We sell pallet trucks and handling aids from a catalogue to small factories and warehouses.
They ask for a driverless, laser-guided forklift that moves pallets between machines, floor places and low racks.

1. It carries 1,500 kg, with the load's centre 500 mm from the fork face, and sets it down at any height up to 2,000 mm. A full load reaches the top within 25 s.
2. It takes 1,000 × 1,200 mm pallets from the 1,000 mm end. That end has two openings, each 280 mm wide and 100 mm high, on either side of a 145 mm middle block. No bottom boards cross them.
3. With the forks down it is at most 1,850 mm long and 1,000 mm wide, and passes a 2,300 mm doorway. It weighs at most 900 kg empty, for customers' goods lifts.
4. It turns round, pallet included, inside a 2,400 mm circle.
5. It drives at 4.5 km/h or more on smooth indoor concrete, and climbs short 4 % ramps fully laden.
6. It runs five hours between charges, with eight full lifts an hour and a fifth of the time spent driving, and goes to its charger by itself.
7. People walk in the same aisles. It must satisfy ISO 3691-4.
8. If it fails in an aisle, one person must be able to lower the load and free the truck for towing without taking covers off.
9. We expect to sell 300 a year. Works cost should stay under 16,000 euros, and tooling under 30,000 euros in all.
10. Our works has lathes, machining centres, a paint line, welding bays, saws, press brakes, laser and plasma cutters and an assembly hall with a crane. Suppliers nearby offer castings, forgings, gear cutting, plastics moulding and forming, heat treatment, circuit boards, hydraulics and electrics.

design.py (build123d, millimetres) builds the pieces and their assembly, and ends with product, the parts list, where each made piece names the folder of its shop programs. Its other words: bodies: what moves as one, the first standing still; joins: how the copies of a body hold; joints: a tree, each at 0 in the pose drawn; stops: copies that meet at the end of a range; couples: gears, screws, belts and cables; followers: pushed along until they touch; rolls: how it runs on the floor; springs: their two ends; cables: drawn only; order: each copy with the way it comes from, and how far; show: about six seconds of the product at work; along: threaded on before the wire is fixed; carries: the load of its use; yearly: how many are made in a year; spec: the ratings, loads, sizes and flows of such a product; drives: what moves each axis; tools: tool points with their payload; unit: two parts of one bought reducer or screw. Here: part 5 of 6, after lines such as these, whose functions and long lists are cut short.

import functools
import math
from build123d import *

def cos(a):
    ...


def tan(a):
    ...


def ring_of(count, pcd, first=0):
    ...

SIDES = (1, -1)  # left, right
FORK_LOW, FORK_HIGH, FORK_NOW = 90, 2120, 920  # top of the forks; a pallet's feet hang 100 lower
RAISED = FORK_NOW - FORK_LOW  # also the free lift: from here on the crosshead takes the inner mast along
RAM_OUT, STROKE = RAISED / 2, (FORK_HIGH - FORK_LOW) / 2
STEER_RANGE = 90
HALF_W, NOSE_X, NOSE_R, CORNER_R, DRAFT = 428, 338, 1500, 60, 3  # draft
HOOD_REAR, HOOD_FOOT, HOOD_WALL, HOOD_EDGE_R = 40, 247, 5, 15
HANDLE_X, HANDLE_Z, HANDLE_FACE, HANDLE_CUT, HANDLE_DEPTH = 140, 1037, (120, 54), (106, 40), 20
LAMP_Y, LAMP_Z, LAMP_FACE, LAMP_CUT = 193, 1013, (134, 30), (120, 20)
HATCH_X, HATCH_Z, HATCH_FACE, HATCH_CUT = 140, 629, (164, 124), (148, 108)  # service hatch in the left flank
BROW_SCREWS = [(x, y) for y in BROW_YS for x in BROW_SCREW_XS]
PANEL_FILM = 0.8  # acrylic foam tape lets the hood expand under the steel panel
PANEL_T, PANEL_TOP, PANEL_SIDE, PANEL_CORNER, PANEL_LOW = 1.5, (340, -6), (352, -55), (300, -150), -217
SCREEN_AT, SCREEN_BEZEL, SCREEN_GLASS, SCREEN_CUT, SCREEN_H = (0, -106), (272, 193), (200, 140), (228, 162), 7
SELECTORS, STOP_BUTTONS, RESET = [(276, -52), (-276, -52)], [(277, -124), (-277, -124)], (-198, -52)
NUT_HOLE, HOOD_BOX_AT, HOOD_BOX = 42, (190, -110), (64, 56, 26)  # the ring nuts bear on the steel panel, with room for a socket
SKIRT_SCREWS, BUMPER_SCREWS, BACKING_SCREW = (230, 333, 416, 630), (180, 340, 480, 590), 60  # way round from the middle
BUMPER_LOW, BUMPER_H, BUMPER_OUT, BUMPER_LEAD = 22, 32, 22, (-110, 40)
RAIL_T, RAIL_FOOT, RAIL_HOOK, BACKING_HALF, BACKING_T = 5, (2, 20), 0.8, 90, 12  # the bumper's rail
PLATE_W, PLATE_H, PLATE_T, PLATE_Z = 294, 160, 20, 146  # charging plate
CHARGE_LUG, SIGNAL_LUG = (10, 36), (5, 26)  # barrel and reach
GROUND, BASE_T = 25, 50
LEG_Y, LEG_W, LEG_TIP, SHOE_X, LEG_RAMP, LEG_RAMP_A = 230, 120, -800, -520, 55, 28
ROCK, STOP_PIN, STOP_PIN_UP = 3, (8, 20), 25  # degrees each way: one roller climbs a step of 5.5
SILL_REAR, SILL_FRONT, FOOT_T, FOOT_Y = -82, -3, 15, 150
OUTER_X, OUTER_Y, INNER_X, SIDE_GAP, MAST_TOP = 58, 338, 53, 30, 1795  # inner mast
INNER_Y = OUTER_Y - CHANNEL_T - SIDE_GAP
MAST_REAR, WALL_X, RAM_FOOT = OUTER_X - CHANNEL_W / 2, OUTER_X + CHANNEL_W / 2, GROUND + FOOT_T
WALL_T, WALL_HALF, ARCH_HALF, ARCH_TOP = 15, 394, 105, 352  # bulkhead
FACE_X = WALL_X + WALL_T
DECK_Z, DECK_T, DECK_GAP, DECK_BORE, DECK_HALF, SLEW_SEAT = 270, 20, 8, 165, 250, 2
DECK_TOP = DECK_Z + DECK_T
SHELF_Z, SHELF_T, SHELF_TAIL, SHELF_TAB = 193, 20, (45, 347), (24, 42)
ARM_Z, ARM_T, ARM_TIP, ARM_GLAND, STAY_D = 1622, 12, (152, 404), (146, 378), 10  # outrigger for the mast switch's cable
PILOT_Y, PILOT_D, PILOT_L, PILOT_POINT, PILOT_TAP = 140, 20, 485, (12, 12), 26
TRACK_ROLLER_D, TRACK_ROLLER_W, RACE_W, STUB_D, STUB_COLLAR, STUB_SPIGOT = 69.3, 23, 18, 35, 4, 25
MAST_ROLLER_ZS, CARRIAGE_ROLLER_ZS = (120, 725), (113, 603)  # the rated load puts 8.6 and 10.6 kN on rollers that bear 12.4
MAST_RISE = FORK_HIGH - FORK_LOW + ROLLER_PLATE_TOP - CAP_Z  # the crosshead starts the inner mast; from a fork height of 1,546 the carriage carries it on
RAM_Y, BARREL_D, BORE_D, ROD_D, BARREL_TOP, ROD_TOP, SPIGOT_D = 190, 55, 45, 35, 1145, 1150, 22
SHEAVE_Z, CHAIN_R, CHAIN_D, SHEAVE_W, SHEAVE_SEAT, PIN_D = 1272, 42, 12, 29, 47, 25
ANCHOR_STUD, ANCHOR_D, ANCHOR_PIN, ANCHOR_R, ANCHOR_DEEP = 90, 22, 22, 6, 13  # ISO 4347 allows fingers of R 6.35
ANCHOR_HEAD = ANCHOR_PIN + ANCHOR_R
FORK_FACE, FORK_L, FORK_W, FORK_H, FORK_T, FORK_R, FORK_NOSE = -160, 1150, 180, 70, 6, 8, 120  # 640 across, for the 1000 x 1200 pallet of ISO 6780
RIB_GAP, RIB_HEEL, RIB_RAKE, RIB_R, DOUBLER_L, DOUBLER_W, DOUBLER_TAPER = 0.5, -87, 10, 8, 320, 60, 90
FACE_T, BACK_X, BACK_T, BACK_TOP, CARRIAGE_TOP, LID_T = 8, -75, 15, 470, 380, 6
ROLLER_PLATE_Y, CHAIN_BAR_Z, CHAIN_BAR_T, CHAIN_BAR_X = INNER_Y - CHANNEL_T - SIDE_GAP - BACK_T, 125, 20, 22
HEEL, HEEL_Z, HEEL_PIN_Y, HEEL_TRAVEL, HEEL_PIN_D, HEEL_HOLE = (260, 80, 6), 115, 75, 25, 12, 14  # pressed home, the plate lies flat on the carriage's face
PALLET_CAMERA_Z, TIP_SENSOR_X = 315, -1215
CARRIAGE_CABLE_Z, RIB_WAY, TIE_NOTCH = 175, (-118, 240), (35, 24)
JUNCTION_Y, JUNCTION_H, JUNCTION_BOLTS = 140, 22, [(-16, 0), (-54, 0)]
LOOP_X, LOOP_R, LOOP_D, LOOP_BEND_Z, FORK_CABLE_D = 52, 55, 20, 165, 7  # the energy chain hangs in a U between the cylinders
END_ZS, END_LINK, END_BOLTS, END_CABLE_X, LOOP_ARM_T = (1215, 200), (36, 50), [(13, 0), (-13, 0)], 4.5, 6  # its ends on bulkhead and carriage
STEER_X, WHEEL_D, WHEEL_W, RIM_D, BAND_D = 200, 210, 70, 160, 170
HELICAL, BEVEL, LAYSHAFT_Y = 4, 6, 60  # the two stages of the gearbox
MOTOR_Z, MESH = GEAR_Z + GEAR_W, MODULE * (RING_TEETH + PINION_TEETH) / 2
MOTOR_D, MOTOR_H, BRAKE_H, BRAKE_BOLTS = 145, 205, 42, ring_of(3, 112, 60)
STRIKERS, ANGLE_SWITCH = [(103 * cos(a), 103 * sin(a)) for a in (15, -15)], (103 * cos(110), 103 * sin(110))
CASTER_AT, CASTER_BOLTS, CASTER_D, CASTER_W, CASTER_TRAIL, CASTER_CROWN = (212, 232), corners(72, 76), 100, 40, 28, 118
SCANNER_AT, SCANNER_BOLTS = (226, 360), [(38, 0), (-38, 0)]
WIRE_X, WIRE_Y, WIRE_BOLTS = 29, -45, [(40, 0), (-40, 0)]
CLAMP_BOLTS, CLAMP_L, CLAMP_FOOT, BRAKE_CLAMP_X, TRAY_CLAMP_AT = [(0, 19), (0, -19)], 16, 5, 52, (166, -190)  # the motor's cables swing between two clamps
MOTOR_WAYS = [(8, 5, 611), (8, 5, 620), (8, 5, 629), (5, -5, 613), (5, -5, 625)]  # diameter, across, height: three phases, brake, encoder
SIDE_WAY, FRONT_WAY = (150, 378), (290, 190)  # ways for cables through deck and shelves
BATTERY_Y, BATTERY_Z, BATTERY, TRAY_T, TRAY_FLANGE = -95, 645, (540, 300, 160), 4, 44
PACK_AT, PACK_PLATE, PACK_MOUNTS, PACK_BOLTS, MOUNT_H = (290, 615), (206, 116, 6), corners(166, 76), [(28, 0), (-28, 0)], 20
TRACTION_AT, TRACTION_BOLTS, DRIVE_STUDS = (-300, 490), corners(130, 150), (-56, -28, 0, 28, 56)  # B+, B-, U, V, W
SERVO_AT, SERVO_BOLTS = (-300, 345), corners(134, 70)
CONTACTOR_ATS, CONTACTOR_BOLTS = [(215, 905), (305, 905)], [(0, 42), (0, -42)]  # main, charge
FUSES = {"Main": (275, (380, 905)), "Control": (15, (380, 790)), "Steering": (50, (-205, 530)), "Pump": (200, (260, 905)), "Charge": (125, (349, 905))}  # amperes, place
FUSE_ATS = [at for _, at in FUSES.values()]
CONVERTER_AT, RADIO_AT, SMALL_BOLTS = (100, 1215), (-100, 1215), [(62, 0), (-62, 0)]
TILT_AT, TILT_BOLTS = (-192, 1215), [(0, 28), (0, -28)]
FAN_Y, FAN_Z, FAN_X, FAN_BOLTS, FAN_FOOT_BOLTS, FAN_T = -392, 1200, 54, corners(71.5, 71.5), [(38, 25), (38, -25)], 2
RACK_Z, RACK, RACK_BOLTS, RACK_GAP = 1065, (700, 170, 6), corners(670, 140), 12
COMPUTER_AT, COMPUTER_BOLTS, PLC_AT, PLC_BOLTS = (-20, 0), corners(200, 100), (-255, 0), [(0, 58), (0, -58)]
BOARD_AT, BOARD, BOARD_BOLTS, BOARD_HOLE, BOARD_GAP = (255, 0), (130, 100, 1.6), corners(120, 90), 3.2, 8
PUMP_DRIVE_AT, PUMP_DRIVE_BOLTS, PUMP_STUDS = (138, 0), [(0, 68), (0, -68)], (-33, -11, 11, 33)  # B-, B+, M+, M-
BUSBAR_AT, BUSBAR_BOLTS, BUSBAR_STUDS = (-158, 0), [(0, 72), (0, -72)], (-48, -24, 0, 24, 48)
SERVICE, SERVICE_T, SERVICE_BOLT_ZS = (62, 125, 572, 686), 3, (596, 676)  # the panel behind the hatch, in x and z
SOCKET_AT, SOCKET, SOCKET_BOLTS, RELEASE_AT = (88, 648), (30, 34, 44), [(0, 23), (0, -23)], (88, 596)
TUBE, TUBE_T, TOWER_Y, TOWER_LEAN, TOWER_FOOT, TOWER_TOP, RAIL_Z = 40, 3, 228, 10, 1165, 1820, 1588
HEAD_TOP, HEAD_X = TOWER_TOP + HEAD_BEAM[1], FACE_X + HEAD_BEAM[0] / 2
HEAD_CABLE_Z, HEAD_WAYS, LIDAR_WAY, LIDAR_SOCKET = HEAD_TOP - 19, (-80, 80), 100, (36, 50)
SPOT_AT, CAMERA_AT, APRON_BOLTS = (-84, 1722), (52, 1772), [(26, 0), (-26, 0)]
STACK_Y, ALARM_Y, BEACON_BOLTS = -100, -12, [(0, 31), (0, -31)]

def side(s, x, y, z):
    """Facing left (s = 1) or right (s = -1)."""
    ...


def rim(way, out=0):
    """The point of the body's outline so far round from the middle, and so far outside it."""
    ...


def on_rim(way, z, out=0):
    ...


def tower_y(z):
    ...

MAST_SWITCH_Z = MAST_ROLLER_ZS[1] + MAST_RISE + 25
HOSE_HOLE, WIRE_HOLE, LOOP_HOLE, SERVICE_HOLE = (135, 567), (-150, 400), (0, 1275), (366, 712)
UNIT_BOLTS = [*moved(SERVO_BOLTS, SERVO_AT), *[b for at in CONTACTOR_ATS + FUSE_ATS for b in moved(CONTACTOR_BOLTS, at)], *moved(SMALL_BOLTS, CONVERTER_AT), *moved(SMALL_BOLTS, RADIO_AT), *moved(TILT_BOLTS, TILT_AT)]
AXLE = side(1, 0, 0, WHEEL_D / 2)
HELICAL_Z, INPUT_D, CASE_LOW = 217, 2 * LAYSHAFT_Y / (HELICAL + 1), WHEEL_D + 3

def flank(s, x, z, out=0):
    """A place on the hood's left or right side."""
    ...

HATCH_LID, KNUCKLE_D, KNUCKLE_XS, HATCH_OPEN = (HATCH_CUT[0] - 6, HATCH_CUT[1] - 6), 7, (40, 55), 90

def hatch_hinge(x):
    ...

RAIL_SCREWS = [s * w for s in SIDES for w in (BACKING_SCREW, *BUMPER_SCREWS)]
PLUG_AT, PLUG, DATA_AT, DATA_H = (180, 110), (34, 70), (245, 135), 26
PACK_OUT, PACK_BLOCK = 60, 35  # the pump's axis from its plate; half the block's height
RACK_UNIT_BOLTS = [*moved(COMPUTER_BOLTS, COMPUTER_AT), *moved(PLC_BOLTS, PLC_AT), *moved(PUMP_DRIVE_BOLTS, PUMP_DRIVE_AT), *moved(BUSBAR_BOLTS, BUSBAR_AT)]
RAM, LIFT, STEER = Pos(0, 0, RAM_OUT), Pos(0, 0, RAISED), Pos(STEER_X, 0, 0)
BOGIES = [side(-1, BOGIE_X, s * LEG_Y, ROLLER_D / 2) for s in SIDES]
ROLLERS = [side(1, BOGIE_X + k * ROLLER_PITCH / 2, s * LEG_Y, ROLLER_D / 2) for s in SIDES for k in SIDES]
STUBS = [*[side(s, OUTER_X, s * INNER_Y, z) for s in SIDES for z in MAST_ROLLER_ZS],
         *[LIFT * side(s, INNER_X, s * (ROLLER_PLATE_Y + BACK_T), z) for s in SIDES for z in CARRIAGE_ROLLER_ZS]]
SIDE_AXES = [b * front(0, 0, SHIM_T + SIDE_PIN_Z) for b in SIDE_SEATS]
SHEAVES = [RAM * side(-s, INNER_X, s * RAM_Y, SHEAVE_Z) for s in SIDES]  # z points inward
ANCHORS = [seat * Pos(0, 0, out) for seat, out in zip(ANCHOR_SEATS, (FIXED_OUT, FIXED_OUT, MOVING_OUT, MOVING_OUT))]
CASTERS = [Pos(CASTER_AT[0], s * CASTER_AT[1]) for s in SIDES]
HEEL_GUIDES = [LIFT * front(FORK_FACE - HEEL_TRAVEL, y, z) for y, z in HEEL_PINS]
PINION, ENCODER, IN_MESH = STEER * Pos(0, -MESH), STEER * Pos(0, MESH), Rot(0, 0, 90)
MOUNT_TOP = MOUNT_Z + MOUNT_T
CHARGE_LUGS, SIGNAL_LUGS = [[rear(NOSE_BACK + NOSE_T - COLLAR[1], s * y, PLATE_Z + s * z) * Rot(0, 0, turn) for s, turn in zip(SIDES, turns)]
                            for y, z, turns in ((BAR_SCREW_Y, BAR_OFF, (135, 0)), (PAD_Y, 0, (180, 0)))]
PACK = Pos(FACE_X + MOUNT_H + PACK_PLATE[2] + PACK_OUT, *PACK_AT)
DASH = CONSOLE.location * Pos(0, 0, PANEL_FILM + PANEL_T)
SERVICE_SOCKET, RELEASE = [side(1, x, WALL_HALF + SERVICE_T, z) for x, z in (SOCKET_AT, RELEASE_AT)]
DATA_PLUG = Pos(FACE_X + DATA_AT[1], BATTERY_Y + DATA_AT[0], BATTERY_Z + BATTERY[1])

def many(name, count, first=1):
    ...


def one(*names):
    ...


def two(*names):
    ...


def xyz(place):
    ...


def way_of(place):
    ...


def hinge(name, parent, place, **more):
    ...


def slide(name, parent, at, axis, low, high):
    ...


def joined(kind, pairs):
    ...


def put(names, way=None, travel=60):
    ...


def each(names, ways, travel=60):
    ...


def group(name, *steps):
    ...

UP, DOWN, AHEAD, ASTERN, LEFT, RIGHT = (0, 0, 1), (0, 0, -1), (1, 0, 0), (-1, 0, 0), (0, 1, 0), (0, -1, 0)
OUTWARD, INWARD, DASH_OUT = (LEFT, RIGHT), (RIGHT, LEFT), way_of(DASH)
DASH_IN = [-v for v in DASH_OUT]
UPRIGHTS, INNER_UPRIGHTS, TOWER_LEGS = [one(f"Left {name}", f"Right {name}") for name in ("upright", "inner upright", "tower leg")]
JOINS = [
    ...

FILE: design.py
    *joined("weld", [("Carriage face-1", c) for c in (*two("Fork"), "Carriage lid-1")] + [("Carriage back-1", c) for c in (*two("Roller plate"), "Chain bar-1", "Carriage lid-1")] + [("Chain bar-1", c) for c in two("Roller plate")]),
    *joined("weld", [(leg, c) for leg in TOWER_LEGS for c in one("Tower rail", "Head beam", "Tower apron")] + [("Head ledge-1", "Head beam-1")]),
    *joined("press", [(f"Roller bearing outer ring-{k}", f"Roller core-{(k + 1) // 2}") for k in range(1, 9)]),
    *joined("press", [*zip(many("Track roller race", 8), many("Roller stub", 8)), *zip(two("Sheave bearing outer ring"), two("Sheave"))]),
    *joined("press", [*zip(many("Side pin", 8), many("Side block", 8)), *zip(many("Heel bush", 4), ["Carriage face-1"] * 2 + ["Carriage back-1"] * 2)]),
    *joined("press", [*zip(many("Rocker bush", 4), many("Rocker", 4)), *zip(two("Stop pin"), two("Leg shoe")), *[(f"Roller axle-{k + i}", f"Rocker-{k + j}") for k in (1, 3) for i in (0, 1) for j in (0, 1)]]),
    ["Tyre band-1", "Wheel hub-1", "press"],
    ["Oil tank-1", "Valve block-1", "snap"], ["Tank clamp-1", "Oil tank-1", "clamp"],
    # the plug holds by its sprung contacts and the caps by their ribs, neither of which is drawn
    *joined("press", [("Battery plug-1", "Battery-1"), *[(c, "Head beam-1") for c in two("Tube cap")]]),
    *joined("snap", [("Roof bush-1", "Roof plate-1"), ("Nose bush-1", "Nose plate-1"), *[(c, "Head beam-1") for c in many("Head bush", 3)], ("Bumper-1", "Bumper rail-1"),
                     *zip(many("Deck bush", 6), ["Deck-1"] * 2 + sorted(two("Corner shelf") * 2)), *zip(many("Wall bush", 6), ["Bulkhead-1"] * 4 + ["Carriage back-1"] * 2)]),
    *joined("glue", [("Hood-1", c) for c in ("Rub strip-1", "Panel tape-1", "Hood box-1", "Service hatch-1", *many("Hood block", 4), *many("Brow block", 4), *two("Handle", "Light strip"))]),
    *joined("glue", [("Panel tape-1", "Console panel-1")]),
]

JOINTS = [
    hinge("steering", "chassis", STEER * Pos(0, 0, DECK_Z), range=[-STEER_RANGE, STEER_RANGE]),
    hinge("traction", "steering", STEER * AXLE),
    hinge("layshaft", "steering", STEER * Pos(0, LAYSHAFT_Y, HELICAL_Z)),
    hinge("traction rotor", "steering", STEER * Pos(0, 0, MOTOR_Z)),
    hinge("steering pinion", "chassis", PINION * Pos(0, 0, MOUNT_TOP)),
    hinge("encoder pinion", "chassis", ENCODER * Pos(0, 0, MOUNT_TOP)),
    slide("ram", "chassis", [INNER_X, RAM_Y, BARREL_TOP], UP, -RAM_OUT, STROKE - RAM_OUT),
    slide("inner mast", "chassis", [OUTER_X, INNER_Y, MAST_ROLLER_ZS[1]], UP, 0, MAST_RISE),
    slide("lift", "chassis", [INNER_X, 0, FORK_NOW], UP, -RAISED, FORK_HIGH - FORK_NOW),
    slide("heel plate", "lift", xyz(HEEL_GUIDES[0]), AHEAD, 0, HEEL_TRAVEL),
    hinge("service hatch", "chassis", flank(1, HATCH_X, HATCH_Z) * hatch_hinge(0), range=[0, HATCH_OPEN], holds_by=one("Service hatch lid", "Service hatch")),
    *[hinge(f"sheave {k}", "ram", place) for k, place in enumerate(SHEAVES, 1)],
    *[hinge(f"track roller {k}", "inner mast" if k < 5 else "lift", place * Pos(0, 0, STUB_COLLAR + RACE_W / 2)) for k, place in enumerate(STUBS, 1)],
    *[hinge(f"side roller {k}", "inner mast" if k < 5 else "lift", place) for k, place in enumerate(SIDE_AXES, 1)],
    *[hinge(f"bogie {k}", "chassis", place, range=[-ROCK, ROCK], holds_by="load") for k, place in enumerate(BOGIES, 1)],
    *[hinge(f"load roller {k}", f"bogie {(k + 1) // 2}", place) for k, place in enumerate(ROLLERS, 1)],
    # each caster's fork can also rise 2 on its springs, so that the truck leans 0.7 degrees at most; that travel is no joint here
    *[hinge(f"caster {k}", "chassis", place * Pos(0, 0, CASTER_CROWN)) for k, place in enumerate(CASTERS, 1)],
    *[hinge(f"caster wheel {k}", f"caster {k}", place * side(1, -CASTER_TRAIL, 0, CASTER_D / 2)) for k, place in enumerate(CASTERS, 1)],
]

STUB_WAYS = [way_of(place) for place in STUBS]


def rollers_on(numbers):
    return [step for k in numbers for way in [STUB_WAYS[k - 1]] for step in (
        put([f"Track roller race-{k}", f"Track roller-{k}"], way, 40), put(f"Stub circlip-{k}", way, 20),
        group(f"side roller {k}", put(f"Side block-{k}"), put([f"Side roller race-{k}", f"Side roller-{k}"], way, 40), put(f"Side pin-{k}", AHEAD, 70), put(f"Side set screw-{k}", way, 20)),
        put(f"Side shim-{k}", way, 20), put(f"@side roller {k}", way, 40), put(many("Side screw", 2, 2 * k - 1), way, 50))]


def anchor_in(k):
    return [put(f"Chain pin-{k}", RIGHT, 30), put(f"Chain clip-{k}", AHEAD, 15), put(f"Anchor nut-{2 * k - 1}", DOWN, ANCHOR_STUD)]


# chains, hoses and cables go in as soon as both their ends are there, and each weldment is coated before anything is screwed to it
ORDER = [
    # the chassis is welded and painted
    put("Bulkhead-1"), put(two("Foot plate"), ASTERN, 130), put(two("Leg"), ASTERN, 130), put("Sill-1", UP), put(two("Leg shoe"), ASTERN), put(UPRIGHTS, UP), put(two("Mast gusset"), ASTERN, 120),
    put("Top crossbar-1", AHEAD), put(two("Corner shelf"), AHEAD, 100), put(two("Deck bearer"), UP), put("Nose plate-1", AHEAD), put("Bumper backing-1", AHEAD), put("Loop bracket-1", ASTERN, 200),
    *each(two("Bumper beam"), OUTWARD, 320), put(two("Eye plate"), UP), *each(two("Side post"), OUTWARD, 100),
    put("Roof plate-1", AHEAD, 80), put("Outrigger stay-1", UP), put("Outrigger-1", LEFT),
    put(many("Wall bush", 4), AHEAD, 250), put(["Roof bush-1", *many("Deck bush", 4, 3)], UP, 28), put("Nose bush-1", ASTERN, 20),
    group("charging plate", put("Charge plate-1"), put(many("Post ring", 6), ASTERN, 30), put(many("Contact post", 6), ASTERN, 30), put(two("Charge bar", "Signal pad"), AHEAD, 20), put(many("Contact screw", 6), AHEAD, 40)),
    put("@charging plate", AHEAD), put(many("Charge plate screw", 4), AHEAD, 30), put(two("Charge lug", "Signal lug"), ASTERN, 20), put(many("Contact nut", 4), ASTERN, 20),
    put("Deck-1", AHEAD, 280), put(many("Deck screw", 6), UP, 50), put(two("Deck bush"), UP, 28), put(many("Steering stop screw", 2, 2), UP, 30),
    # running gear
    *[group(f"roller {k}", put([f"Load roller-{k}", f"Roller core-{k}"]), *[put([f"Roller bearing outer ring-{n}", f"Roller bearing inner ring-{n}"], way, 30) for n, way in zip((2 * k - 1, 2 * k), OUTWARD)],
            put(f"Roller axle-{k}", LEFT, 100), *each(many("Roller washer", 2, 2 * k - 1), OUTWARD, 20)) for k in range(1, 5)],
    *[group(f"rocker {k}", put(f"Rocker-{k}"), put(f"Rocker bush-{k}", LEFT, 20)) for k in range(1, 5)],
    *[step for k in (1, 2) for step in (
        group(f"bogie {k}", put(f"@rocker {2 * k - 1}"), put(f"@roller {2 * k - 1}", RIGHT, 20), put(f"@roller {2 * k}", RIGHT, 20), put(f"@rocker {2 * k}", RIGHT, 20)),
        put(f"@bogie {k}", UP, 90), put(f"Bogie pin-{k}", OUTWARD[k - 1], 130), put(f"Stop pin-{k}", RIGHT, 30))],
    put(two("Axle set screw"), UP, 40),
    put(two("Caster shim"), DOWN, 200), *[put([f"Caster housing-{k}", f"Caster fork-{k}", f"Caster wheel-{k}"], DOWN, 200) for k in (1, 2)], put(many("Caster screw", 8), DOWN, 180),
    *each(two("Safety scanner"), OUTWARD, 100), put(many("Scanner screw", 4), DOWN, 30),
    # drive unit
    put(one("Slewing outer ring", "Slewing inner ring"), DOWN, 260), put(many("Slewing screw", 12), DOWN, 50),
    group("wheel", put("Wheel hub-1"), put(one("Tyre band", "Drive tyre"), RIGHT, 80)),
    group("gearbox", put(one("Gear case", "Gear input", "Gear layshaft", "Gear output")), put("@wheel", RIGHT, 80), put(many("Wheel screw", 5), RIGHT, 80)),
    put("@gearbox", DOWN, 300),
    group("ring gear", put("Ring gear-1"), put("Steering stop screw-1", DOWN, 30)),
    put("Steering neck-1", UP, 60), {"put": ["@ring gear"], "path": [[0, 0, 8], [260, 0, 0]]}, put(many("Neck screw", 6), UP, 100), put(two("Striker screw"), UP, 30),
    put(one("Traction stator", "Traction rotor"), UP, 100), put(many("Motor screw", 4), UP, 260),
    put("Brake-1", UP, 70), put(many("Brake screw", 3), UP), put("Motor encoder-1", UP, 30), put("Motor clamp-1", UP, 30), put(two("Motor encoder screw", "Motor clamp screw"), UP, 80),
    put(many("Mount post", 6), UP, 70),
    group("steering gear", put("Steering mount-1"), put(one("Steering motor", "Steering shaft"), UP, 70), put(many("Steering motor screw", 4), DOWN, 60), put("Steering pinion-1", DOWN), put("Pinion set screw-1", LEFT, 40), put("Angle switch-2", UP, 40), put("Angle switch nut-2", UP, 40)),
    put("@steering gear", UP, 300),
    group("steering feedback", put("Encoder mount-1"), put(one("Steering encoder", "Encoder shaft"), UP, 50), put(many("Encoder screw", 3), DOWN, 40), put("Encoder pinion-1", DOWN), put("Encoder set screw-1", LEFT, 40), put("Angle switch-1", UP, 40), put("Angle switch nut-1", UP, 40)),
    put("@steering feedback", UP, 300), put(many("Mount screw", 6), UP, 340),
    group("guard", put("Gear guard-1"), put("Guard lid-1", UP)), put("@guard", ASTERN, 250), put(many("Guard screw", 4), ASTERN, 20),
    # mast
    put("Height encoder-1", UP, 100), put(two("Height encoder screw"), AHEAD, 20), put("End link-1", RIGHT, 30), put(two("End link screw"), RIGHT, 30),
    *[put([f"Cylinder barrel-{k}", f"Cylinder rod-{k}"], UP, 1810) for k in (1, 2)], put(two("Cylinder screw"), DOWN, 40),
    group("inner mast", put("Lower tie-1"), put(INNER_UPRIGHTS, AHEAD), put(two("Mast lug"), AHEAD), *each(many("Roller stub", 4), STUB_WAYS), *rollers_on(range(1, 5))),
    put("@inner mast", UP, 1750),
    *[step for k in (1, 2) for step in (
        group(f"anchor {k}", put(f"Chain anchor-{k}"), *anchor_in(k), put(f"Cylinder bracket-{k}", DOWN, 70), put(f"Anchor nut-{2 * k}", DOWN, 50)), put(f"@anchor {k}", UP, 760))],
    put(many("Bracket screw", 4), AHEAD, 40),
    *[group(f"anchor {k}", put(f"Chain anchor-{k}"), *anchor_in(k)) for k in (3, 4)],
    group("carriage", put(two("Fork")), put(two("Left nose bar", "Right nose bar"), DOWN), put(many("Heel doubler", 4), DOWN, 80), put(many("Fork rib", 4), AHEAD, 800), put(two("Heel tie"), AHEAD, 100), put("Carriage face-1", UP, 320), put("Carriage back-1", AHEAD), put(two("Roller plate"), AHEAD), put("Chain bar-1", AHEAD, 160), put("Loop arm-1", UP),
          *each(many("Roller stub", 4, 5), STUB_WAYS[4:]), put("Carriage lid-1", UP), put(many("Wall bush", 2, 5), ASTERN, 20), put(two("Heel bush"), ASTERN, 20), put(many("Heel bush", 2, 3), AHEAD, 20),
          put("End link-2", RIGHT, 30), put(many("End link screw", 2, 3), RIGHT, 30), *rollers_on(range(5, 9)),
          put("@anchor 3", UP, 70), put("@anchor 4", UP, 70), put(["Anchor nut-6", "Anchor nut-8"], DOWN, 30), put(two("Fork junction"), AHEAD, 100), put(many("Junction screw", 4), UP, 40),
          put("Heel switch-1", UP, 40), put("Switch nut-2", UP, 30), put("Pallet camera-1", AHEAD, 120), put(two("Pallet camera screw"), AHEAD, 30),
          group("heel", put("Heel plate-1"), put(two("Heel pin"), AHEAD), put(two("Heel screw"), ASTERN, 30)),
          put(two("Heel spring"), DOWN), put(two("Heel washer"), DOWN), put("@heel", ASTERN, 140), put(two("Heel circlip"), DOWN, 40),
          put(two("Tip sensor"), DOWN, 80), put(many("Tip sensor screw", 4), UP, 30)),
    put("@carriage", UP, 960),
    *[group(f"sheave {k}", put(f"Sheave-{k}"), put([f"Sheave bearing outer ring-{k}", f"Sheave bearing inner ring-{k}"], LEFT, 40)) for k in (1, 2)],
    group("crosshead", put("Crosshead beam-1"), put(many("Crosshead cheek", 4), DOWN), put(two("Rod block"), DOWN), put("@sheave 1", ASTERN, 100), put("@sheave 2", ASTERN, 100),
          *each(two("Sheave pin"), OUTWARD, 90), *each(two("Sheave circlip"), INWARD, 20), put(two("Pilot bush"), UP), put(two("Pilot circlip"), DOWN, 20)),
    put("@crosshead", UP, 260), put(two("Rod set screw"), ASTERN, 30),
    group("cap", put("Mast cap-1"), put(two("Pilot pin"), DOWN), put(two("Pilot screw"), UP, 40)), put("@cap", UP, PILOT_L + 20), put(many("Cap screw", 4), UP, 40), put(two("Mast stop screw"), AHEAD, 30), put("Mast switch-1", LEFT, 30), put("Switch nut-1", LEFT, 30), put("Cable gland-1", DOWN, 30), put(two("Eye bolt"), UP, 40),
    # hydraulics, control and battery
    put(many("Rubber mount", 4), AHEAD, 30),
    group("tank", put("Oil tank-1"), put("Tank clamp-1", UP, 30)),
    group("power pack", put("Valve block-1"), put("Pump motor-1", UP), put(many("Pump screw", 4), UP, 200), put("@tank", DOWN), put("Pack plate-1", ASTERN), put(two("Pack screw"), ASTERN, 30)), put("@power pack", AHEAD, 250), put(many("Pack plate screw", 4), AHEAD, 30),
    put([*one("Traction drive", "Steering drive", *[f"{name} fuse" for name in FUSES], "Converter", "Radio", "Tilt sensor"), *two("Contactor")], AHEAD, 250), put(many("Traction drive screw", 4) + many("Unit screw", len(UNIT_BOLTS)), AHEAD, 30),
    group("rack", put("Rack plate-1"), put(one("Computer", "Safety PLC", "Pump drive", "Busbar") + many("Board spacer", 4), AHEAD), put("Stop board-1", AHEAD), put(many("Computer screw", len(RACK_UNIT_BOLTS)) + many("Board screw", 4), AHEAD, 30)),
    put(many("Rack spacer", 4), AHEAD), put("@rack", AHEAD, 200), put(many("Rack screw", 4), AHEAD, 40),
    group("fan", put("Fan bracket-1"), put("Fan-1", LEFT), put(many("Fan screw", 4), RIGHT, 20)), put("@fan", AHEAD, 150), put(two("Fan bracket screw"), AHEAD, 20),
    group("tray", put("Battery tray-1"), put("Cable clamp-1", DOWN), put(two("Clamp screw"), DOWN, 30)), {"put": ["@tray"], "path": [[0, 0, 45], [250, 0, 0]]}, put(many("Tray screw", 3), AHEAD, 20),
    {"put": ["Battery-1"], "path": [[0, 0, 0.5], [0, -600, 0]]}, put(two("Battery screw"), AHEAD, 20), put("Battery plug-1", UP, 30), put("Battery data plug-1", UP, 20),
    group("service panel", put("Service panel-1"), put(one("Service socket", "Brake release socket"), LEFT), put(two("Service socket screw"), LEFT, 20), put("Ring nut-7", RIGHT, 45)),
    put("@service panel", LEFT), put(two("Service panel screw"), LEFT, 20),
    # tower and head
    group("lidar", put("Head base-1"), put(one("Navigation lidar", "Lidar head"), UP), put(many("Lidar screw", 4), DOWN, 30), put("Head cover-1", AHEAD, 140), put("Head lid-1", UP, 80),
          put(many("Cover screw", 4), LEFT, 20), put(many("Cover screw", 4, 5), RIGHT, 20), put(many("Level stud", 3), DOWN, 20), put(many("Level nut", 3), DOWN, 40), put(many("Level nut", 3, 4), DOWN, 30)),
    group("tower", put("Head beam-1"), put(TOWER_LEGS, DOWN), put("Tower rail-1", AHEAD), put("Head ledge-1", AHEAD, 80), put("Tower apron-1", AHEAD, 180),
          *each(two("Tube cap"), OUTWARD, 20), put(two("Head bush"), AHEAD, 20), put("Head bush-3", UP, 20), put("Antenna-1", UP, 20),
          put(one("Blue spot", "Blue spot lens"), AHEAD, 200), put("Front camera-1", AHEAD, 200), put(two("Spot screw", "Camera screw"), AHEAD, 20), put("@lidar", UP), put(many("Level nut", 3, 7), DOWN, 20),
          put(one("Signal lamp", "Signal lamp lens"), UP), put(one("Voice alarm", "Voice alarm dome"), UP), put(many("Beacon screw", 4), UP, 20)),
    put("@tower", AHEAD, 250), put(many("Tower screw", 6), AHEAD, 60),
    # covers
    put(one("Left skirt", "Right skirt"), AHEAD, 320), *each(many("Skirt screw", 8), [way_of(on_rim(s * w, 0)) for s in SIDES for w in SKIRT_SCREWS], 20),

    put("Bumper rail-1", AHEAD, 340), *each(many("Bumper screw", len(RAIL_SCREWS)), [way_of(on_rim(w, 0)) for w in RAIL_SCREWS], 20), put("Bumper-1", AHEAD, 340),
    group("hood", put("Hood-1"), put(many("Hood block", 4) + many("Brow block", 4), ASTERN, 80), put("Rub strip-1", AHEAD, 320), put(two("Light strip"), AHEAD, 30), *each(two("Handle"), [way_of(flank(s, HANDLE_X, 0)) for s in SIDES], 30),
          put(one("Service hatch", "Service hatch lid"), way_of(flank(1, HATCH_X, 0)), 30), put("Panel tape-1", DASH_OUT), put("Console panel-1", DASH_OUT), put(one("Touch screen", "Screen glass"), DASH_OUT), put(many("Screen nut", 4), DASH_IN, 20),
          put(many("Legend plate", 5), DASH_OUT, 20), put([*two("Selector", "Stop button"), "Reset button-1", "Blanking plug-1"], DASH_OUT), put(many("Ring nut", 6), DASH_IN, 45), put("Hood box-1", DASH_IN)),
    put("@hood", AHEAD, 400), put(many("Hood screw", 4), ASTERN, 30), put(many("Brow screw", len(BROW_SCREWS)), UP, 30),
]


# ---------------------------------------------------------------- chains, hoses and cables

def run(d, finish, *corners, bend=0):
    """A cable through corners (x, y, z), rounded to three diameters; a fourth entry names the body from there on."""
    points, bodies, through = [Vector(*tuple(c)[:3]) for c in corners], ["chassis"], []
    for c in corners:
        bodies.append(tuple(c)[3] if len(tuple(c)) > 3 else bodies[-1])
    ways = [(b - a).normalized() for a, b in zip(points, points[1:])]
    for point, body, before, after in zip(points, bodies[1:], [ways[0], *ways], [*ways, ways[-1]]):
        back = (bend or 3 * d) * tan(before.get_angle(after) / 2)
        for at, way in ((point - before * back, before), (point + after * back, after)):
            if not through or (Vector(*through[-1][1]) - at).length > 0.5:
                through.append([body, [round(v, 1) for v in at], [round(v, 3) for v in way]])
    return {"d": d, "finish": finish, "through": through}


def lead(d, *corners):
    return run(d, SIGNAL, *corners)


def stud(at, dy, dz, height):
    """A point so far out from a unit on the bulkhead."""
    return FACE_X + height, at[0] + dy, at[1] + dz


def to(point, x=None, y=None, z=None):
    return tuple(old if new is None else new for old, new in zip(point, (x, y, z)))


def steps(start, *moves):
    """Corners from a start, each move a dict of the coordinates that change."""
    points = [tuple(start)]
    for move in moves:
        points.append(to(points[-1], **move))
    return points


def plc(row, k, x):
    """Out of terminal k of the PLC's upper (1) or lower (-1) row, to the lane at x."""
    return steps((RACK_X + 78, PLC_AT[0] - 44 + 8 * k, RACK_Z + 38 * row), dict(x=x))


def computer(k, z):
    """Up out of one of the computer's sockets."""
    return steps((RACK_X + 24, COMPUTER_AT[0] + SOCKETS[k], RACK_Z + 64), dict(z=z))


def board(u, v, x):
    """Out of a plug on the stop board, to the lane at x."""
    return steps((RACK_X + BOARD_GAP + BOARD[2], BOARD_AT[0] + u, RACK_Z + v), dict(x=x))


def under_dash(u, v, depth):
    return tuple((DASH * Pos(u, v, -depth)).position)


def hood_socket(column, row, depth):
    """Out of the hood's box, to a depth under the console."""
    return [under_dash(HOOD_BOX_AT[0] + 15 * (column - 1.5), HOOD_BOX_AT[1] + 18 * row, k) for k in (PANEL_T + PANEL_FILM + HOOD_WALL + HOOD_BOX[2], depth)]


def up_the_tower(s, x, dy, low):
    """From the height low through a leg of the tower into the head beam."""
    return [(x, s * tower_y(z) + dy, z) for z in (low, HEAD_CABLE_Z - 12)]


def spliced(first, *more):
    """One cable of several runs."""
    return first | {"through": [point for part in (first, *more) for point in part["through"]]}


def onto_the_motor(way, finish, start, end):
    """Through the clamp under the tray and the clamp on the brake; 340 hang free between them, and the ends of the steering's range need 230 and 285."""
    d, y, z = MOTOR_WAYS[way]
    x, near = TRAY_CLAMP_AT[0] - y, TRAY_CLAMP_AT[1] + 45
    return run(d, finish, *start, (x, near, z), (x - SLACK[0], near + 70, z), (x - SLACK[0], y + SLACK[1], z), (STEER_X - 8, y + SLACK[1], z, "steering"), (STEER_X + BRAKE_CLAMP_X - 26, y, z), *end)


def over_the_sheave(y):
    return [(INNER_X + x, y, SHEAVE_Z + RAM_OUT + z, "ram") for x, z in ring_of(8, 2 * CHAIN_R / cos(22.5), 22.5)[:4]]


def hanging_loop(x):
    """The corners of the energy chain's U, whose bend rises half as fast as the forks."""
    return [(x, 0, LOOP_BEND_Z + RAM_OUT - LOOP_R, "ram"), (x, -2 * LOOP_R, LOOP_BEND_Z + RAM_OUT - LOOP_R)]


def fork_cable(s, start, over):
    """Through the bulkhead, the energy chain and both its strain reliefs, to a junction box on the carriage; the lift chains' stretch only moves the bend."""
    x, z, top = LOOP_X - s * END_CABLE_X, LOOP_HOLE[1] + 6 * s, END_ZS[1] + RAISED + 54 - 4 * s
    return spliced(run(FORK_CABLE_D, RUBBER, *start, (FACE_X + 20, 0, z), (x, 0, z), (x, 0, END_ZS[0])),
                   run(FORK_CABLE_D, RUBBER, (x, 0, END_ZS[0] - END_LINK[1] / 2), *hanging_loop(x), (x, -2 * LOOP_R, END_ZS[1] + RAISED - END_LINK[1] / 2, "lift"), bend=LOOP_R),
                   run(FORK_CABLE_D, RUBBER, (x, -2 * LOOP_R, END_ZS[1] + RAISED, "lift"), (x, -2 * LOOP_R, top), *[(*at, top) for at in over], *[(INNER_X - CHAIN_R, s * JUNCTION_Y, k) for k in (top, JUNCTION_Z + JUNCTION_H + 14)]))


def in_the_carriage(start, s, y, *moves):
    """From a junction box through the carriage's back."""
    return lead(4, (*start[0], "lift"), *start[1:], *steps((start[-1][0], s * y, CARRIAGE_CABLE_Z + RAISED), dict(x=BACK_X - 8), *moves))


def junction(s, x, face):
    """A socket in the outer (1) or inner (-1) face of a junction box."""
    return x, s * (JUNCTION_Y + 15 * face), JUNCTION_Z + 14


def to_the_tip(s, start):
    """Between the heel's doublers, and beside the load rollers when the forks are down."""
    return in_the_carriage(start, s, RAM_Y - 6, dict(x=BACK_X - 22, y=s * (RAM_Y - 2)), dict(y=s * LEG_Y, z=FORK_NOW + 40), dict(z=FORK_NOW - FORK_T - 2.5), dict(x=FORK_FACE - DOUBLER_L + 40),
                           dict(x=SHOE_X - 20, y=s * (LEG_Y - 54)), dict(x=TIP_SENSOR_X + 110), dict(x=TIP_SENSOR_X + 40, y=s * LEG_Y, z=FORK_NOW - FORK_T - 9), dict(x=TIP_SENSOR_X + 16))


def from_the_release(k, x):
    """From the side of the brake release socket, past the charging socket and through the bulkhead, to the lane at x."""
    return steps((RELEASE_AT[0] - 9.5, SERVICE_HOLE[0] + 6 * k, RELEASE_AT[1]), dict(x=RELEASE_AT[0] - 28), dict(z=SERVICE_HOLE[1] - 8), dict(x=x))


def from_the_socket(k, x):
    """From the service socket's plus (1) or minus (-1) through the bulkhead, to the lane at x."""
    return steps((SOCKET_AT[0] - 8, SERVICE_HOLE[0] + 6 * k, SOCKET_AT[1] + SOCKET[1] / 2), dict(z=SERVICE_HOLE[1] + 6), dict(x=x))


def past_the_battery(y, low):
    """Down a lane in front of the battery."""
    return [(AHEAD_OF_BATTERY, y, z) for z in (ABOVE_BATTERY - 10, low)]


def pump_plug(k, x):
    """Out of the pump drive's signal plug, to the lane at x."""
    return steps((RACK_X + 56, PUMP_DRIVE_AT[0] + 14 * (k - 1.5), RACK_Z + 36), dict(x=x))


RUBBER, SIGNAL, PLUS, MINUS, PHASE = "black rubber", "#6b6f76 rubber", "#b8261c rubber", "black rubber", "#e07818 rubber"
RACK_X, SOCKETS, SIDE_Y, SLACK, HOSE_R = FACE_X + RACK_GAP + RACK[2], (-64, -56, -24, -16, 16, 24, 56, 64, 4, -4), 390, (19, 40), 75
ABOVE_BATTERY, UNDER_BATTERY = BATTERY_Z + BATTERY[1] + 30, BATTERY_Z - 16
AHEAD_OF_BATTERY, JUNCTION_Z = FACE_X + BATTERY[2] + 17, CHAIN_BAR_Z + CHAIN_BAR_T + RAISED  # no cable crosses the battery's way out to the right
POLES = [(FACE_X + PLUG_AT[1], BATTERY_Y + PLUG_AT[0] + 17 * k, BATTERY_Z + BATTERY[1] + 22) for k in SIDES]
(FUSE_IN, FUSE_OUT), (CONTROL_IN, CONTROL_OUT), (STEERING_IN, STEERING_OUT), (PUMP_IN, PUMP_OUT), (CHARGE_FUSE_IN, CHARGE_FUSE_OUT) = (
    [stud(at, 0, 24 * k, height) for k in SIDES] for at, height in zip(FUSE_ATS, (42, 38, 38, 37, 41)))
(MAIN_OUT, MAIN_IN), (CHARGE_OUT, CHARGE_IN) = ([stud(at, 0, 18 * k, height) for k in SIDES] for at, height in zip(CONTACTOR_ATS, (70, 68)))
B_PLUS, B_MINUS, *PHASES = (stud(TRACTION_AT, dy, 40, 73) for dy in DRIVE_STUDS)
PUMP_B_MINUS, PUMP_B_PLUS, *PUMP_OUTS = ((RACK_X + 61, PUMP_DRIVE_AT[0] + dy, RACK_Z - 42) for dy in PUMP_STUDS)
PUMP_TERMINALS = [tuple((PACK * Pos(73, -18 * k, PACK_BLOCK + 160)).position) for k in SIDES]
MINUS_STUDS = [(RACK_X + 34, BUSBAR_AT[0], RACK_Z + dz) for dz in BUSBAR_STUDS]
SERVO_PLUGS = [stud(SERVO_AT, dy, 0, 46) for dy in (-40, 0, 40)]
CHARGE_ENDS, PAD_ENDS = [[tuple((b * Pos(reach, 0, barrel / 2 + 0.2)).position) for b in lugs] for lugs, (barrel, reach) in ((CHARGE_LUGS, CHARGE_LUG), (SIGNAL_LUGS, SIGNAL_LUG))]
PORT_Y, PORT_TOP, PUMP_PORT = RAM_Y - BARREL_D / 2 - 40, RAM_FOOT + 45, tuple((PACK * Pos(10, -63, -10)).position)
HOSE_BOW = (0, 0), (45, 0), (85, 22)  # from each port: the hose between the cylinders lies in a bow, as it shortens under pressure
CONVERTER_TERMINALS = [stud(CONVERTER_AT, dy, -37, 16) for dy in (48, 40, 0, -8, -44, 20)]
BRAKE_TOP = MOTOR_Z + MOTOR_H + BRAKE_H

# Rails
#   B+      battery 24 V 150 Ah, 350 A plug, 275 A fuse, 400 A main contactor; 50 mm2. Behind it: traction drive (78 A rated, 200 A peak), steering drive
#           (21 A, 50 A fuse) and pump drive (150 A, 200 A fuse, 35 mm2). All at rated power take 256 A, and the drives limit their sum to 350 A.
#           Charge contactor and 125 A fuse: charging bars, 100 A, 25 mm2; they are dead until the pads report a charger. B- meets on the busbar.
#           Service socket, behind the left hatch: on the battery's side of the charge contactor, through the 125 A fuse, 25 mm2. A charger there wakes a cut-off BMS and feeds the converter.
#   24 V    converter, 10 A, behind the 15 A control fuse, switched on by the left selector. Computer, PLC, screen, radio, scanners, lidar,
#           cameras, encoders, tilt sensor, lamps, fan, stop board and the drives' key inputs take 8 A.
#   SAFE    stop board, 5 A fuse, behind its two force-guided relays: coils of main contactor, brake and lowering valve, 2.3 A.
# Drives and sensors
#   traction motor: traction drive, three phases of 16 mm2; its sin/cos encoder: traction drive, 8 cores, looped on to the PLC; brake: stop board J4, 2 cores, through the release socket's bridging plug;
#     in the plug's place the hand button, while held, joins the brake to the control fuse and B-, so that the truck can be towed on its battery or on a supply at the service socket.
#   steering motor: steering drive, 4 x 2.5 mm2; its encoder: steering drive, 8 cores. The three drives: CANopen to the computer.
#   pump motor: pump drive, which ramps the lift; lowering valve: the pump drive's current-controlled output, fed from SAFE at stop board J4.
#   each drive has a lead from the PLC with both channels of safe torque off and the key input, through which it charges its capacitors before the main contactor closes.
#   contactors' coils: stop board J4, 2 cores each; the main contactor's mirror contact: PLC; PLC outputs: stop board J3.
#   stop buttons: two loops of opposite polarity, each in a lead of its own, through both buttons and a PLC output: A (stop board J2) switches its relay's plus, B (J5) its relay's minus.
#     Either drops SAFE and safe torque off. A short between them blows their 0.5 A fuse; each relay reports to the PLC (J6), which refuses the reset if only one has dropped.
#   battery: its BMS gives charge, current and cell temperatures to the computer, which docks at 25 %; its contacts go to the PLC, which closes the charge contactor only
#     while charging is enabled, and on the warning that comes before a cut-off stops the truck and sets the load down.
#   steering encoder, height encoder and tilt sensor: CANopen Safety to the PLC, which sets the scanners' fields by speed and angle. Its safe speed limits: 0.3 m/s whenever the forks lead or stand over 300,
#     0.1 m/s for the last 300 into a pallet, and 0.1 g in curves.
#   scanners, bumper, pads, angle switches, mast switch, head lamps, fan: PLC, a cable each.
#   hood box: buttons, selectors, light strips and screen; five plugged leads with slack loops go to PLC, stop board, computer and converter.
#   fork cables, 12 cores, for chain duty at 7.5 d: left to the computer (pallet camera), right to the PLC (heel switch and both tip sensors, which it tests, and either of which drops SAFE).
#   lidar, front camera, radio: computer, Ethernet with supply; the radio's antenna stands on the head beam, on a coaxial lead.
# Hose fittings, cable ties, the wire's eye and most lugs aren't drawn, and leaf chains and energy chain are drawn round
CABLES = [
    # leaf chains BL444, the height encoder's wire, hoses DN6 of EN 857 on G3/8 ports, the energy chain
    *[run(CHAIN_D, "blackened steel", xyz(ANCHORS[k] * Pos(0, 0, ANCHOR_HEAD)), *over_the_sheave(s * RAM_Y), (*xyz(ANCHORS[k + 2] * Pos(0, 0, ANCHOR_HEAD)), "lift"), bend=CHAIN_R) for k, s in enumerate(SIDES)],
    run(1, "steel", (WIRE_X, WIRE_Y, GROUND + BASE_T + 8), (WIRE_X, WIRE_Y, CHAIN_BAR_Z + RAISED, "lift")),
    run(14, RUBBER, *steps(PUMP_PORT, dict(y=HOSE_HOLE[0]), dict(x=INNER_X, z=HOSE_HOLE[1] - 22), dict(z=PORT_TOP)), bend=HOSE_R),
    run(14, RUBBER, *[(INNER_X + 7 + out, s * (PORT_Y - along), PORT_TOP - 18) for s in SIDES for along, out in HOSE_BOW[::s]], bend=HOSE_R),
    run(LOOP_D, "black plastic", (LOOP_X, 0, END_ZS[0] - END_LINK[1] / 2), *hanging_loop(LOOP_X), (LOOP_X, -2 * LOOP_R, END_ZS[1] + RAISED - END_LINK[1] / 2, "lift"), bend=LOOP_R),
    # battery, traction and steering
    run(13, PLUS, *steps(POLES[0], dict(z=ABOVE_BATTERY + 33), dict(y=300), dict(x=FUSE_IN[0], y=FUSE_IN[1]), dict(z=FUSE_IN[2]))),
    run(13, PLUS, FUSE_OUT, (190, 335, 853), (MAIN_IN[0], 255, 853), MAIN_IN),
    run(13, PLUS, *steps(MAIN_OUT, dict(z=ABOVE_BATTERY), dict(y=-100), dict(x=AHEAD_OF_BATTERY), dict(z=UNDER_BATTERY - 50), dict(x=240, y=B_PLUS[1]), dict(x=B_PLUS[0], z=B_PLUS[2]))),
    run(13, MINUS, *steps(POLES[1], dict(z=ABOVE_BATTERY + 33), dict(y=BUSBAR_AT[0], z=MINUS_STUDS[0][2]), dict(x=MINUS_STUDS[0][0]))),
    run(13, MINUS, *steps(MINUS_STUDS[1], dict(x=AHEAD_OF_BATTERY), dict(z=UNDER_BATTERY - 70), dict(x=250, y=B_MINUS[1] + 10), dict(x=B_MINUS[0], y=B_MINUS[1], z=B_MINUS[2]))),
    *[onto_the_motor(k, PHASE, [start, to(start, z=570), (TRAY_CLAMP_AT[0] - y, start[1], z)], [(x, y, z), (x - 4, end, MOTOR_Z + 235), (STEER_X + 82, end, MOTOR_Z + 200)])
      for k, (start, (_, y, z), x, end) in enumerate(zip(PHASES[::-1], MOTOR_WAYS, (285, 294, 303), (-24, 0, 24)))],
    run(6, PLUS, *steps(B_PLUS, dict(x=B_PLUS[0] + 14, z=STEERING_IN[2] + 12), dict(y=STEERING_IN[1] - 30), dict(x=STEERING_IN[0], y=STEERING_IN[1], z=STEERING_IN[2]))),
    run(6, PLUS, *steps(STEERING_OUT, dict(x=205, z=430), dict(y=SERVO_PLUGS[0][1] - 6, z=SERVO_AT[1] + 45), dict(z=SERVO_AT[1]), dict(x=SERVO_PLUGS[0][0]))),
    run(6, MINUS, *steps(B_MINUS, dict(x=B_MINUS[0] + 6, z=B_MINUS[2] - 40), dict(y=SERVO_PLUGS[0][1] + 6, z=SERVO_AT[1]), dict(x=SERVO_PLUGS[0][0]))),
    run(8, PHASE, *steps(SERVO_PLUGS[1], dict(x=222), dict(y=-MESH - 80, z=MOUNT_TOP + 175), dict(x=STEER_X, y=-MESH - 44))),
    # pump
    run(11, PLUS, *steps(MAIN_OUT, dict(x=MAIN_OUT[0] + 3, y=PUMP_IN[1], z=PUMP_IN[2]), dict(x=PUMP_IN[0]))),
    run(11, PLUS, *steps(PUMP_OUT, dict(x=216), dict(y=190, z=ABOVE_BATTERY + 8), dict(y=PUMP_B_PLUS[1]), dict(x=PUMP_B_PLUS[0], z=PUMP_B_PLUS[2]))),
    run(11, MINUS, *steps(PUMP_B_MINUS, dict(x=209, y=70), dict(y=BUSBAR_AT[0], z=MINUS_STUDS[2][2]), dict(x=MINUS_STUDS[2][0]))),
    *[run(11, finish, start, to(start, x=x), to(end, z=end[2] + 110), end) for finish, start, end, x in zip((PLUS, MINUS), PUMP_OUTS, PUMP_TERMINALS, (274, 256))],
    # charging
    run(9, PLUS, *steps(CHARGE_ENDS[0], dict(y=108, z=234), dict(x=FRONT_WAY[0] - 4, y=FRONT_WAY[1] + 3), dict(z=CHARGE_IN[2]), dict(x=240, y=CHARGE_IN[1]), dict(x=CHARGE_IN[0] - 4))),
    run(9, PLUS, *steps(CHARGE_OUT, dict(x=CHARGE_OUT[0] + 2, y=CHARGE_FUSE_IN[1], z=CHARGE_FUSE_IN[2]), dict(x=CHARGE_FUSE_IN[0] - 4))),
    run(9, PLUS, CHARGE_FUSE_OUT, FUSE_OUT),
    run(9, MINUS, *steps(CHARGE_ENDS[1], dict(x=FRONT_WAY[0] - 2, y=6 - FRONT_WAY[1]), dict(z=440), dict(x=AHEAD_OF_BATTERY + 2, y=-176, z=520), dict(z=MINUS_STUDS[3][2]), dict(x=220, y=BUSBAR_AT[0]), dict(x=MINUS_STUDS[3][0]))),
    # service socket, and the brake release socket's supply
    run(9, PLUS, *from_the_socket(1, 204), (204, SERVICE_HOLE[0] + 6, CHARGE_FUSE_IN[2] + 14), CHARGE_FUSE_IN),
    run(9, MINUS, *from_the_socket(-1, 226), (226, SERVICE_HOLE[0] - 6, ABOVE_BATTERY + 22), (232, PUMP_B_MINUS[1] + 30, ABOVE_BATTERY + 22), PUMP_B_MINUS),
    run(4, PLUS, *from_the_release(1, 176), to(CONTROL_OUT, x=176), CONTROL_OUT),
    run(4, MINUS, *steps(xyz(RELEASE * Pos(-6, 0, -42)), dict(y=OUTER_Y + 4), dict(z=SOCKET_AT[1]), dict(y=WALL_HALF + SERVICE_T - SOCKET[2]))),
    # the battery's BMS: CANopen to the computer, its contacts to the PLC
    lead(5, *steps(xyz(DATA_PLUG * Pos(-3, 0, DATA_H)), dict(z=RACK_Z + 92), dict(x=RACK_X + 24, y=COMPUTER_AT[0] + SOCKETS[9])), computer(9, 0)[0]),
    lead(5, *steps(xyz(DATA_PLUG * Pos(3, 0, DATA_H)), dict(z=RACK_Z + 56), dict(y=plc(1, 2, 0)[0][1]), dict(x=240, z=RACK_Z + 38)), plc(1, 2, 0)[0]),
    # 24 V
    run(4, PLUS, *steps(FUSE_OUT, dict(y=FUSE_OUT[1] + 14, z=FUSE_OUT[2] - 25), dict(x=CONTROL_IN[0], y=CONTROL_IN[1], z=CONTROL_IN[2]))),
    run(4, PLUS, *steps(CONTROL_OUT, dict(y=SIDE_Y + 8), dict(z=RACK_Z + 70), dict(x=RACK_X + 40, y=CONVERTER_TERMINALS[0][1] + 30), dict(x=RACK_X + 4, y=CONVERTER_TERMINALS[0][1], z=RACK_Z + 95), dict(z=CONVERTER_TERMINALS[0][2]))),
    run(4, MINUS, *steps(MINUS_STUDS[4], dict(x=RACK_X + 66), dict(y=CONVERTER_TERMINALS[1][1], z=RACK_Z + 72), dict(x=RACK_X + 4, z=RACK_Z + 95), dict(z=CONVERTER_TERMINALS[1][2]))),
    lead(5, *board(-47, -42, RACK_X + 52), *steps(board(-47, -42, RACK_X + 52)[1], dict(z=RACK_Z + 80), dict(y=CONVERTER_TERMINALS[2][1]))[1:], to(CONVERTER_TERMINALS[2], x=RACK_X + 6, z=RACK_Z + 96), to(CONVERTER_TERMINALS[2], x=RACK_X + 6)),
    lead(5, *computer(7, RACK_Z + 88), to(CONVERTER_TERMINALS[4], x=RACK_X + 6, z=RACK_Z + 100), to(CONVERTER_TERMINALS[4], x=RACK_X + 6)),
    lead(5, *plc(1, 11, 240), to(plc(1, 11, 240)[1], y=CONVERTER_TERMINALS[3][1]), to(CONVERTER_TERMINALS[3], x=RACK_X + 6, z=RACK_Z + 92), to(CONVERTER_TERMINALS[3], x=RACK_X + 6)),
    # stop board: PLC outputs, stop loops, contactors, lowering valve, brake
    lead(7, *plc(1, 10, 252), *board(35, 42, 252)[::-1]),
    lead(6, *plc(1, 9, 261), *board(-6, 42, 261)[::-1]),
    *[lead(4, *board(u, -42, RACK_X + 38), (RACK_X + 38, BOARD_AT[0] + u, ABOVE_BATTERY + 12), stud(at, 0, 62, 30), stud(at, 0, 33, 30)) for u, at in zip((5, 36), CONTACTOR_ATS)],
    lead(4, *board(16, -42, RACK_X + 76), to(pump_plug(3, RACK_X + 76)[1], z=RACK_Z), *pump_plug(3, RACK_X + 76)[::-1]),
    lead(5, *pump_plug(2, 228), (228, 225, RACK_Z - 10), (298, PACK_AT[0] - 50, 960), (298, PACK_AT[0] - 50, PACK_AT[1] + 60), xyz(PACK * Pos(80, -28, 18))),
    lead(4, *board(26, -42, 240), (240, SERVICE_HOLE[0], ABOVE_BATTERY), *from_the_release(0, 240)[::-1]),
    onto_the_motor(3, SIGNAL, [*from_the_release(-1, 252), (252, SERVICE_HOLE[0] - 6, ABOVE_BATTERY + 12), (243, 170, ABOVE_BATTERY + 12), (262, -200, ABOVE_BATTERY + 12), *past_the_battery(-218, MOTOR_WAYS[3][2]), (TRAY_CLAMP_AT[0] - MOTOR_WAYS[3][1], -218, MOTOR_WAYS[3][2])],
                   [(STEER_X + 76, *MOTOR_WAYS[3][1:]), (STEER_X + 76, -45, BRAKE_TOP + 18), (STEER_X + 60, -60, BRAKE_TOP - 14), (STEER_X + 45, -45, BRAKE_TOP - 14)]),
    # PLC to the three drives and the main contactor
    lead(7, *plc(-1, 4, 262), *past_the_battery(-246, 560), (250, -268, TRACTION_AT[1] - 30), *[stud(TRACTION_AT, 22, -30, k) for k in (100, 70)]),
    lead(5, *plc(-1, 3, 255), *past_the_battery(-237, 430), (250, SERVO_PLUGS[2][1] + 9, SERVO_AT[1]), to(SERVO_PLUGS[2], y=SERVO_PLUGS[2][1] + 9)),
    lead(5, *plc(1, 3, 246), to(plc(1, 3, 246)[1], z=RACK_Z + 68), to(pump_plug(1, 246)[1], z=RACK_Z + 68), *pump_plug(1, 220)[::-1]),
    lead(4, *plc(-1, 8, 252), (252, CONTACTOR_ATS[0][0] - 14, RACK_Z - 30), (222, CONTACTOR_ATS[0][0] - 14, ABOVE_BATTERY + 20), stud(CONTACTOR_ATS[0], -14, 62, 30), stud(CONTACTOR_ATS[0], -14, 33, 30)),
    # encoders and CANopen
    onto_the_motor(4, SIGNAL, steps(stud(TRACTION_AT, 10, -42, 70), dict(x=230), dict(y=-226, z=MOTOR_WAYS[4][2]), dict(x=TRAY_CLAMP_AT[0] - MOTOR_WAYS[4][1])),
                   [(STEER_X + 80, *MOTOR_WAYS[4][1:]), (STEER_X + 70, -58, BRAKE_TOP + 34), (STEER_X, -58, BRAKE_TOP + 16), (STEER_X, -38, BRAKE_TOP + 16)]),
    lead(6, *steps(SERVO_PLUGS[2], dict(x=236), dict(y=-MESH - 72, z=MOUNT_TOP + 208), dict(x=STEER_X, y=-MESH - 44))),
    lead(6, *computer(0, RACK_Z + 96), (272, -130, RACK_Z + 60), *past_the_battery(-130, 600), (275, -160, 530), (250, -320, TRACTION_AT[1] - 38), stud(TRACTION_AT, -20, -38, 70)),
    lead(5, *steps(stud(TRACTION_AT, -4, -38, 70), dict(x=213), dict(y=SERVO_PLUGS[2][1] - 9, z=SERVO_AT[1]), dict(x=SERVO_PLUGS[2][0]))),
    lead(5, *computer(6, RACK_Z + 88), (215, 80, RACK_Z + 88), *pump_plug(0, 215)[::-1]),
    lead(5, *plc(-1, 7, 284), (284, 60, RACK_Z - 54), (272, 184, ABOVE_BATTERY - 20), (272, 184, MOUNT_TOP + 32), (272, MESH, MOUNT_TOP + 32), (STEER_X + 41, MESH, MOUNT_TOP + 32)),
    lead(5, *plc(-1, 1, 240), *past_the_battery(-228, WIRE_HOLE[1] + 16), *steps((146, -205, WIRE_HOLE[1] + 8), dict(y=WIRE_HOLE[0], z=WIRE_HOLE[1]), dict(x=92), dict(z=GROUND + 22), dict(y=WIRE_Y), dict(x=SILL_FRONT + 50))),
    lead(5, *plc(1, 1, 240), to(plc(1, 1, 240)[1], z=RACK_Z + 75), stud(TILT_AT, 0, -75, 55), stud(TILT_AT, 0, 0, 55), stud(TILT_AT, 0, 0, 32)),
    # PLC inputs
    lead(6, *plc(-1, 0, 245), *past_the_battery(-256, 420), (225, -SIDE_WAY[1] - 12, DECK_TOP + 40), (SIDE_WAY[0], -SIDE_WAY[1], DECK_TOP + 10), (SIDE_WAY[0], -SIDE_WAY[1], SHELF_Z - 16), (SCANNER_AT[0] - 30, -SIDE_WAY[1], SHELF_Z - 16)),
    lead(6, *plc(-1, 11, 245), (245, SIDE_Y, RACK_Z - 38), (235, SIDE_Y, 560), (190, SIDE_Y, 500), (*SIDE_WAY, DECK_TOP + 40), (*SIDE_WAY, SHELF_Z - 16), (SCANNER_AT[0] - 30, SIDE_WAY[1], SHELF_Z - 16)),
    *[lead(5, *plc(-1, k, 270), (FRONT_WAY[0] + 7, dy - FRONT_WAY[1], ABOVE_BATTERY - 10), (FRONT_WAY[0] + 7, dy - FRONT_WAY[1], low), *end) for k, dy, low, end in (
        (5, -6, 165, [(FRONT_WAY[0] + 3, BUMPER_LEAD[0] - 15, 75), (FRONT_WAY[0] + 3, *BUMPER_LEAD), (NOSE_X + RAIL_T - 4, *BUMPER_LEAD)]),
        (6, 0, PLATE_Z, [PAD_ENDS[1]]))],
    lead(4, *steps(PAD_ENDS[0], dict(x=FRONT_WAY[0] + 5, y=FRONT_WAY[1] - 6), dict(z=RACK_Z - 80), dict(x=278, y=100, z=RACK_Z - 30)), to(plc(-1, 10, 278)[1], z=RACK_Z - 30), plc(-1, 10, 278)[0]),
    lead(4, *plc(-1, 2, 255), *past_the_battery(-208, 440), (148, -200, 430), (148, -120, 430),
         (STEER_X + ANGLE_SWITCH[0] - 6, -ANGLE_SWITCH[1], MOUNT_TOP + 60), (STEER_X + ANGLE_SWITCH[0], -ANGLE_SWITCH[1], MOTOR_Z + 49)),
    lead(4, *plc(-1, 9, 262), (262, 183, RACK_Z - 56), (175, 183, ABOVE_BATTERY - 60), (175, 183, UNDER_BATTERY - 60), (148, 130, MOUNT_TOP + 130),
         (STEER_X + ANGLE_SWITCH[0] - 6, ANGLE_SWITCH[1], MOUNT_TOP + 60), (STEER_X + ANGLE_SWITCH[0], ANGLE_SWITCH[1], MOTOR_Z + 49)),
    lead(4, *plc(1, 8, 270), (270, 345, RACK_Z + 38), (*ARM_GLAND, RACK_Z + 110), (*ARM_GLAND, MAST_SWITCH_Z + 2), (OUTER_X + 24, OUTER_Y + 50, MAST_SWITCH_Z + 2), (OUTER_X, OUTER_Y + 46, MAST_SWITCH_Z), (OUTER_X, OUTER_Y + 25.5, MAST_SWITCH_Z)),
    # in the hood
    *[lead(4, under_dash(*at, 41), under_dash(*at, depth), *hood_socket(column, row, depth)[::-1]) for at, column, row, depth in (
        (SELECTORS[0], 3, 1, 56), (STOP_BUTTONS[0], 3, 0, 56), (RESET, 0, 1, 56), (SELECTORS[1], 1, 1, 62), (STOP_BUTTONS[1], 1, 0, 68))],
    lead(5, *[under_dash(0, SCREEN_AT[1] - 43, k) for k in (46, 62)], *hood_socket(0, 0, 62)[::-1]),
    *[lead(4, (rim(LAMP_Y, -14)[0], s * LAMP_Y, LAMP_Z), (292, s * LAMP_Y, LAMP_Z), (292, s * LAMP_Y, 1135), *hood_socket(column, row, 74)[::-1]) for s, column, row in ((1, 2, 1), (-1, 2, 0))],
    # from the hood, with slack to draw it forward
    *[lead(d, *hood_socket(column, -1, 56), (290, y, 1085), (290, y, 992), *end) for d, column, y, end in (
        (6, -0.1, 20, [(284, -120, 992), (284, -120, RACK_Z + 38), *plc(1, 7, 284)[::-1]]),
        (5, 0.7, 50, [(262, 110, 992), (226, 110, 1030), (226, 40, 1090), (215, -36, RACK_Z + 86), *computer(3, RACK_Z + 86)[::-1]]),
        (4, 1.5, 135, [(248, 136, 992), (222, 138, 1020), (222, 138, 1135), to(CONVERTER_TERMINALS[5], x=RACK_X + 6, z=RACK_Z + 94), to(CONVERTER_TERMINALS[5], x=RACK_X + 6)]),
        (4, 2.3, 205, [(222, 205, 992), *board(-47, 42, 222)[::-1]]),
        (4, 3.1, 235, [(222, 235, 992), *board(-32, 42, 222)[::-1]]))],
    # head lamps and fan
    lead(4, *plc(1, 0, 234), (234, FAN_Y + 14, RACK_Z + 50), (FACE_X + FAN_X + 20, FAN_Y + 14, RACK_Z + 70), (FACE_X + FAN_X + 20, FAN_Y + 14, FAN_Z - 40)),
    *[lead(5, *plc(1, k, 236), to(plc(1, k, 236)[1], z=TOWER_FOOT - 25 + dy), *up_the_tower(-1, x, dy, TOWER_FOOT - 25 + dy), *end) for k, x, dy, end in (
        (4, 144, -3, [(HEAD_X, STACK_Y, HEAD_CABLE_Z - 6), (HEAD_X, STACK_Y, HEAD_TOP)]),
        (5, 144, 3, [(HEAD_X, ALARM_Y, HEAD_CABLE_Z - 12), (HEAD_X, ALARM_Y, HEAD_TOP)]),
        (6, 149, 0, [(HEAD_X + 8, HEAD_WAYS[0], HEAD_CABLE_Z), (HEAD_X + 48, HEAD_WAYS[0], HEAD_CABLE_Z), (HEAD_X + 48, HEAD_WAYS[0], SPOT_AT[1] + 84)]))],
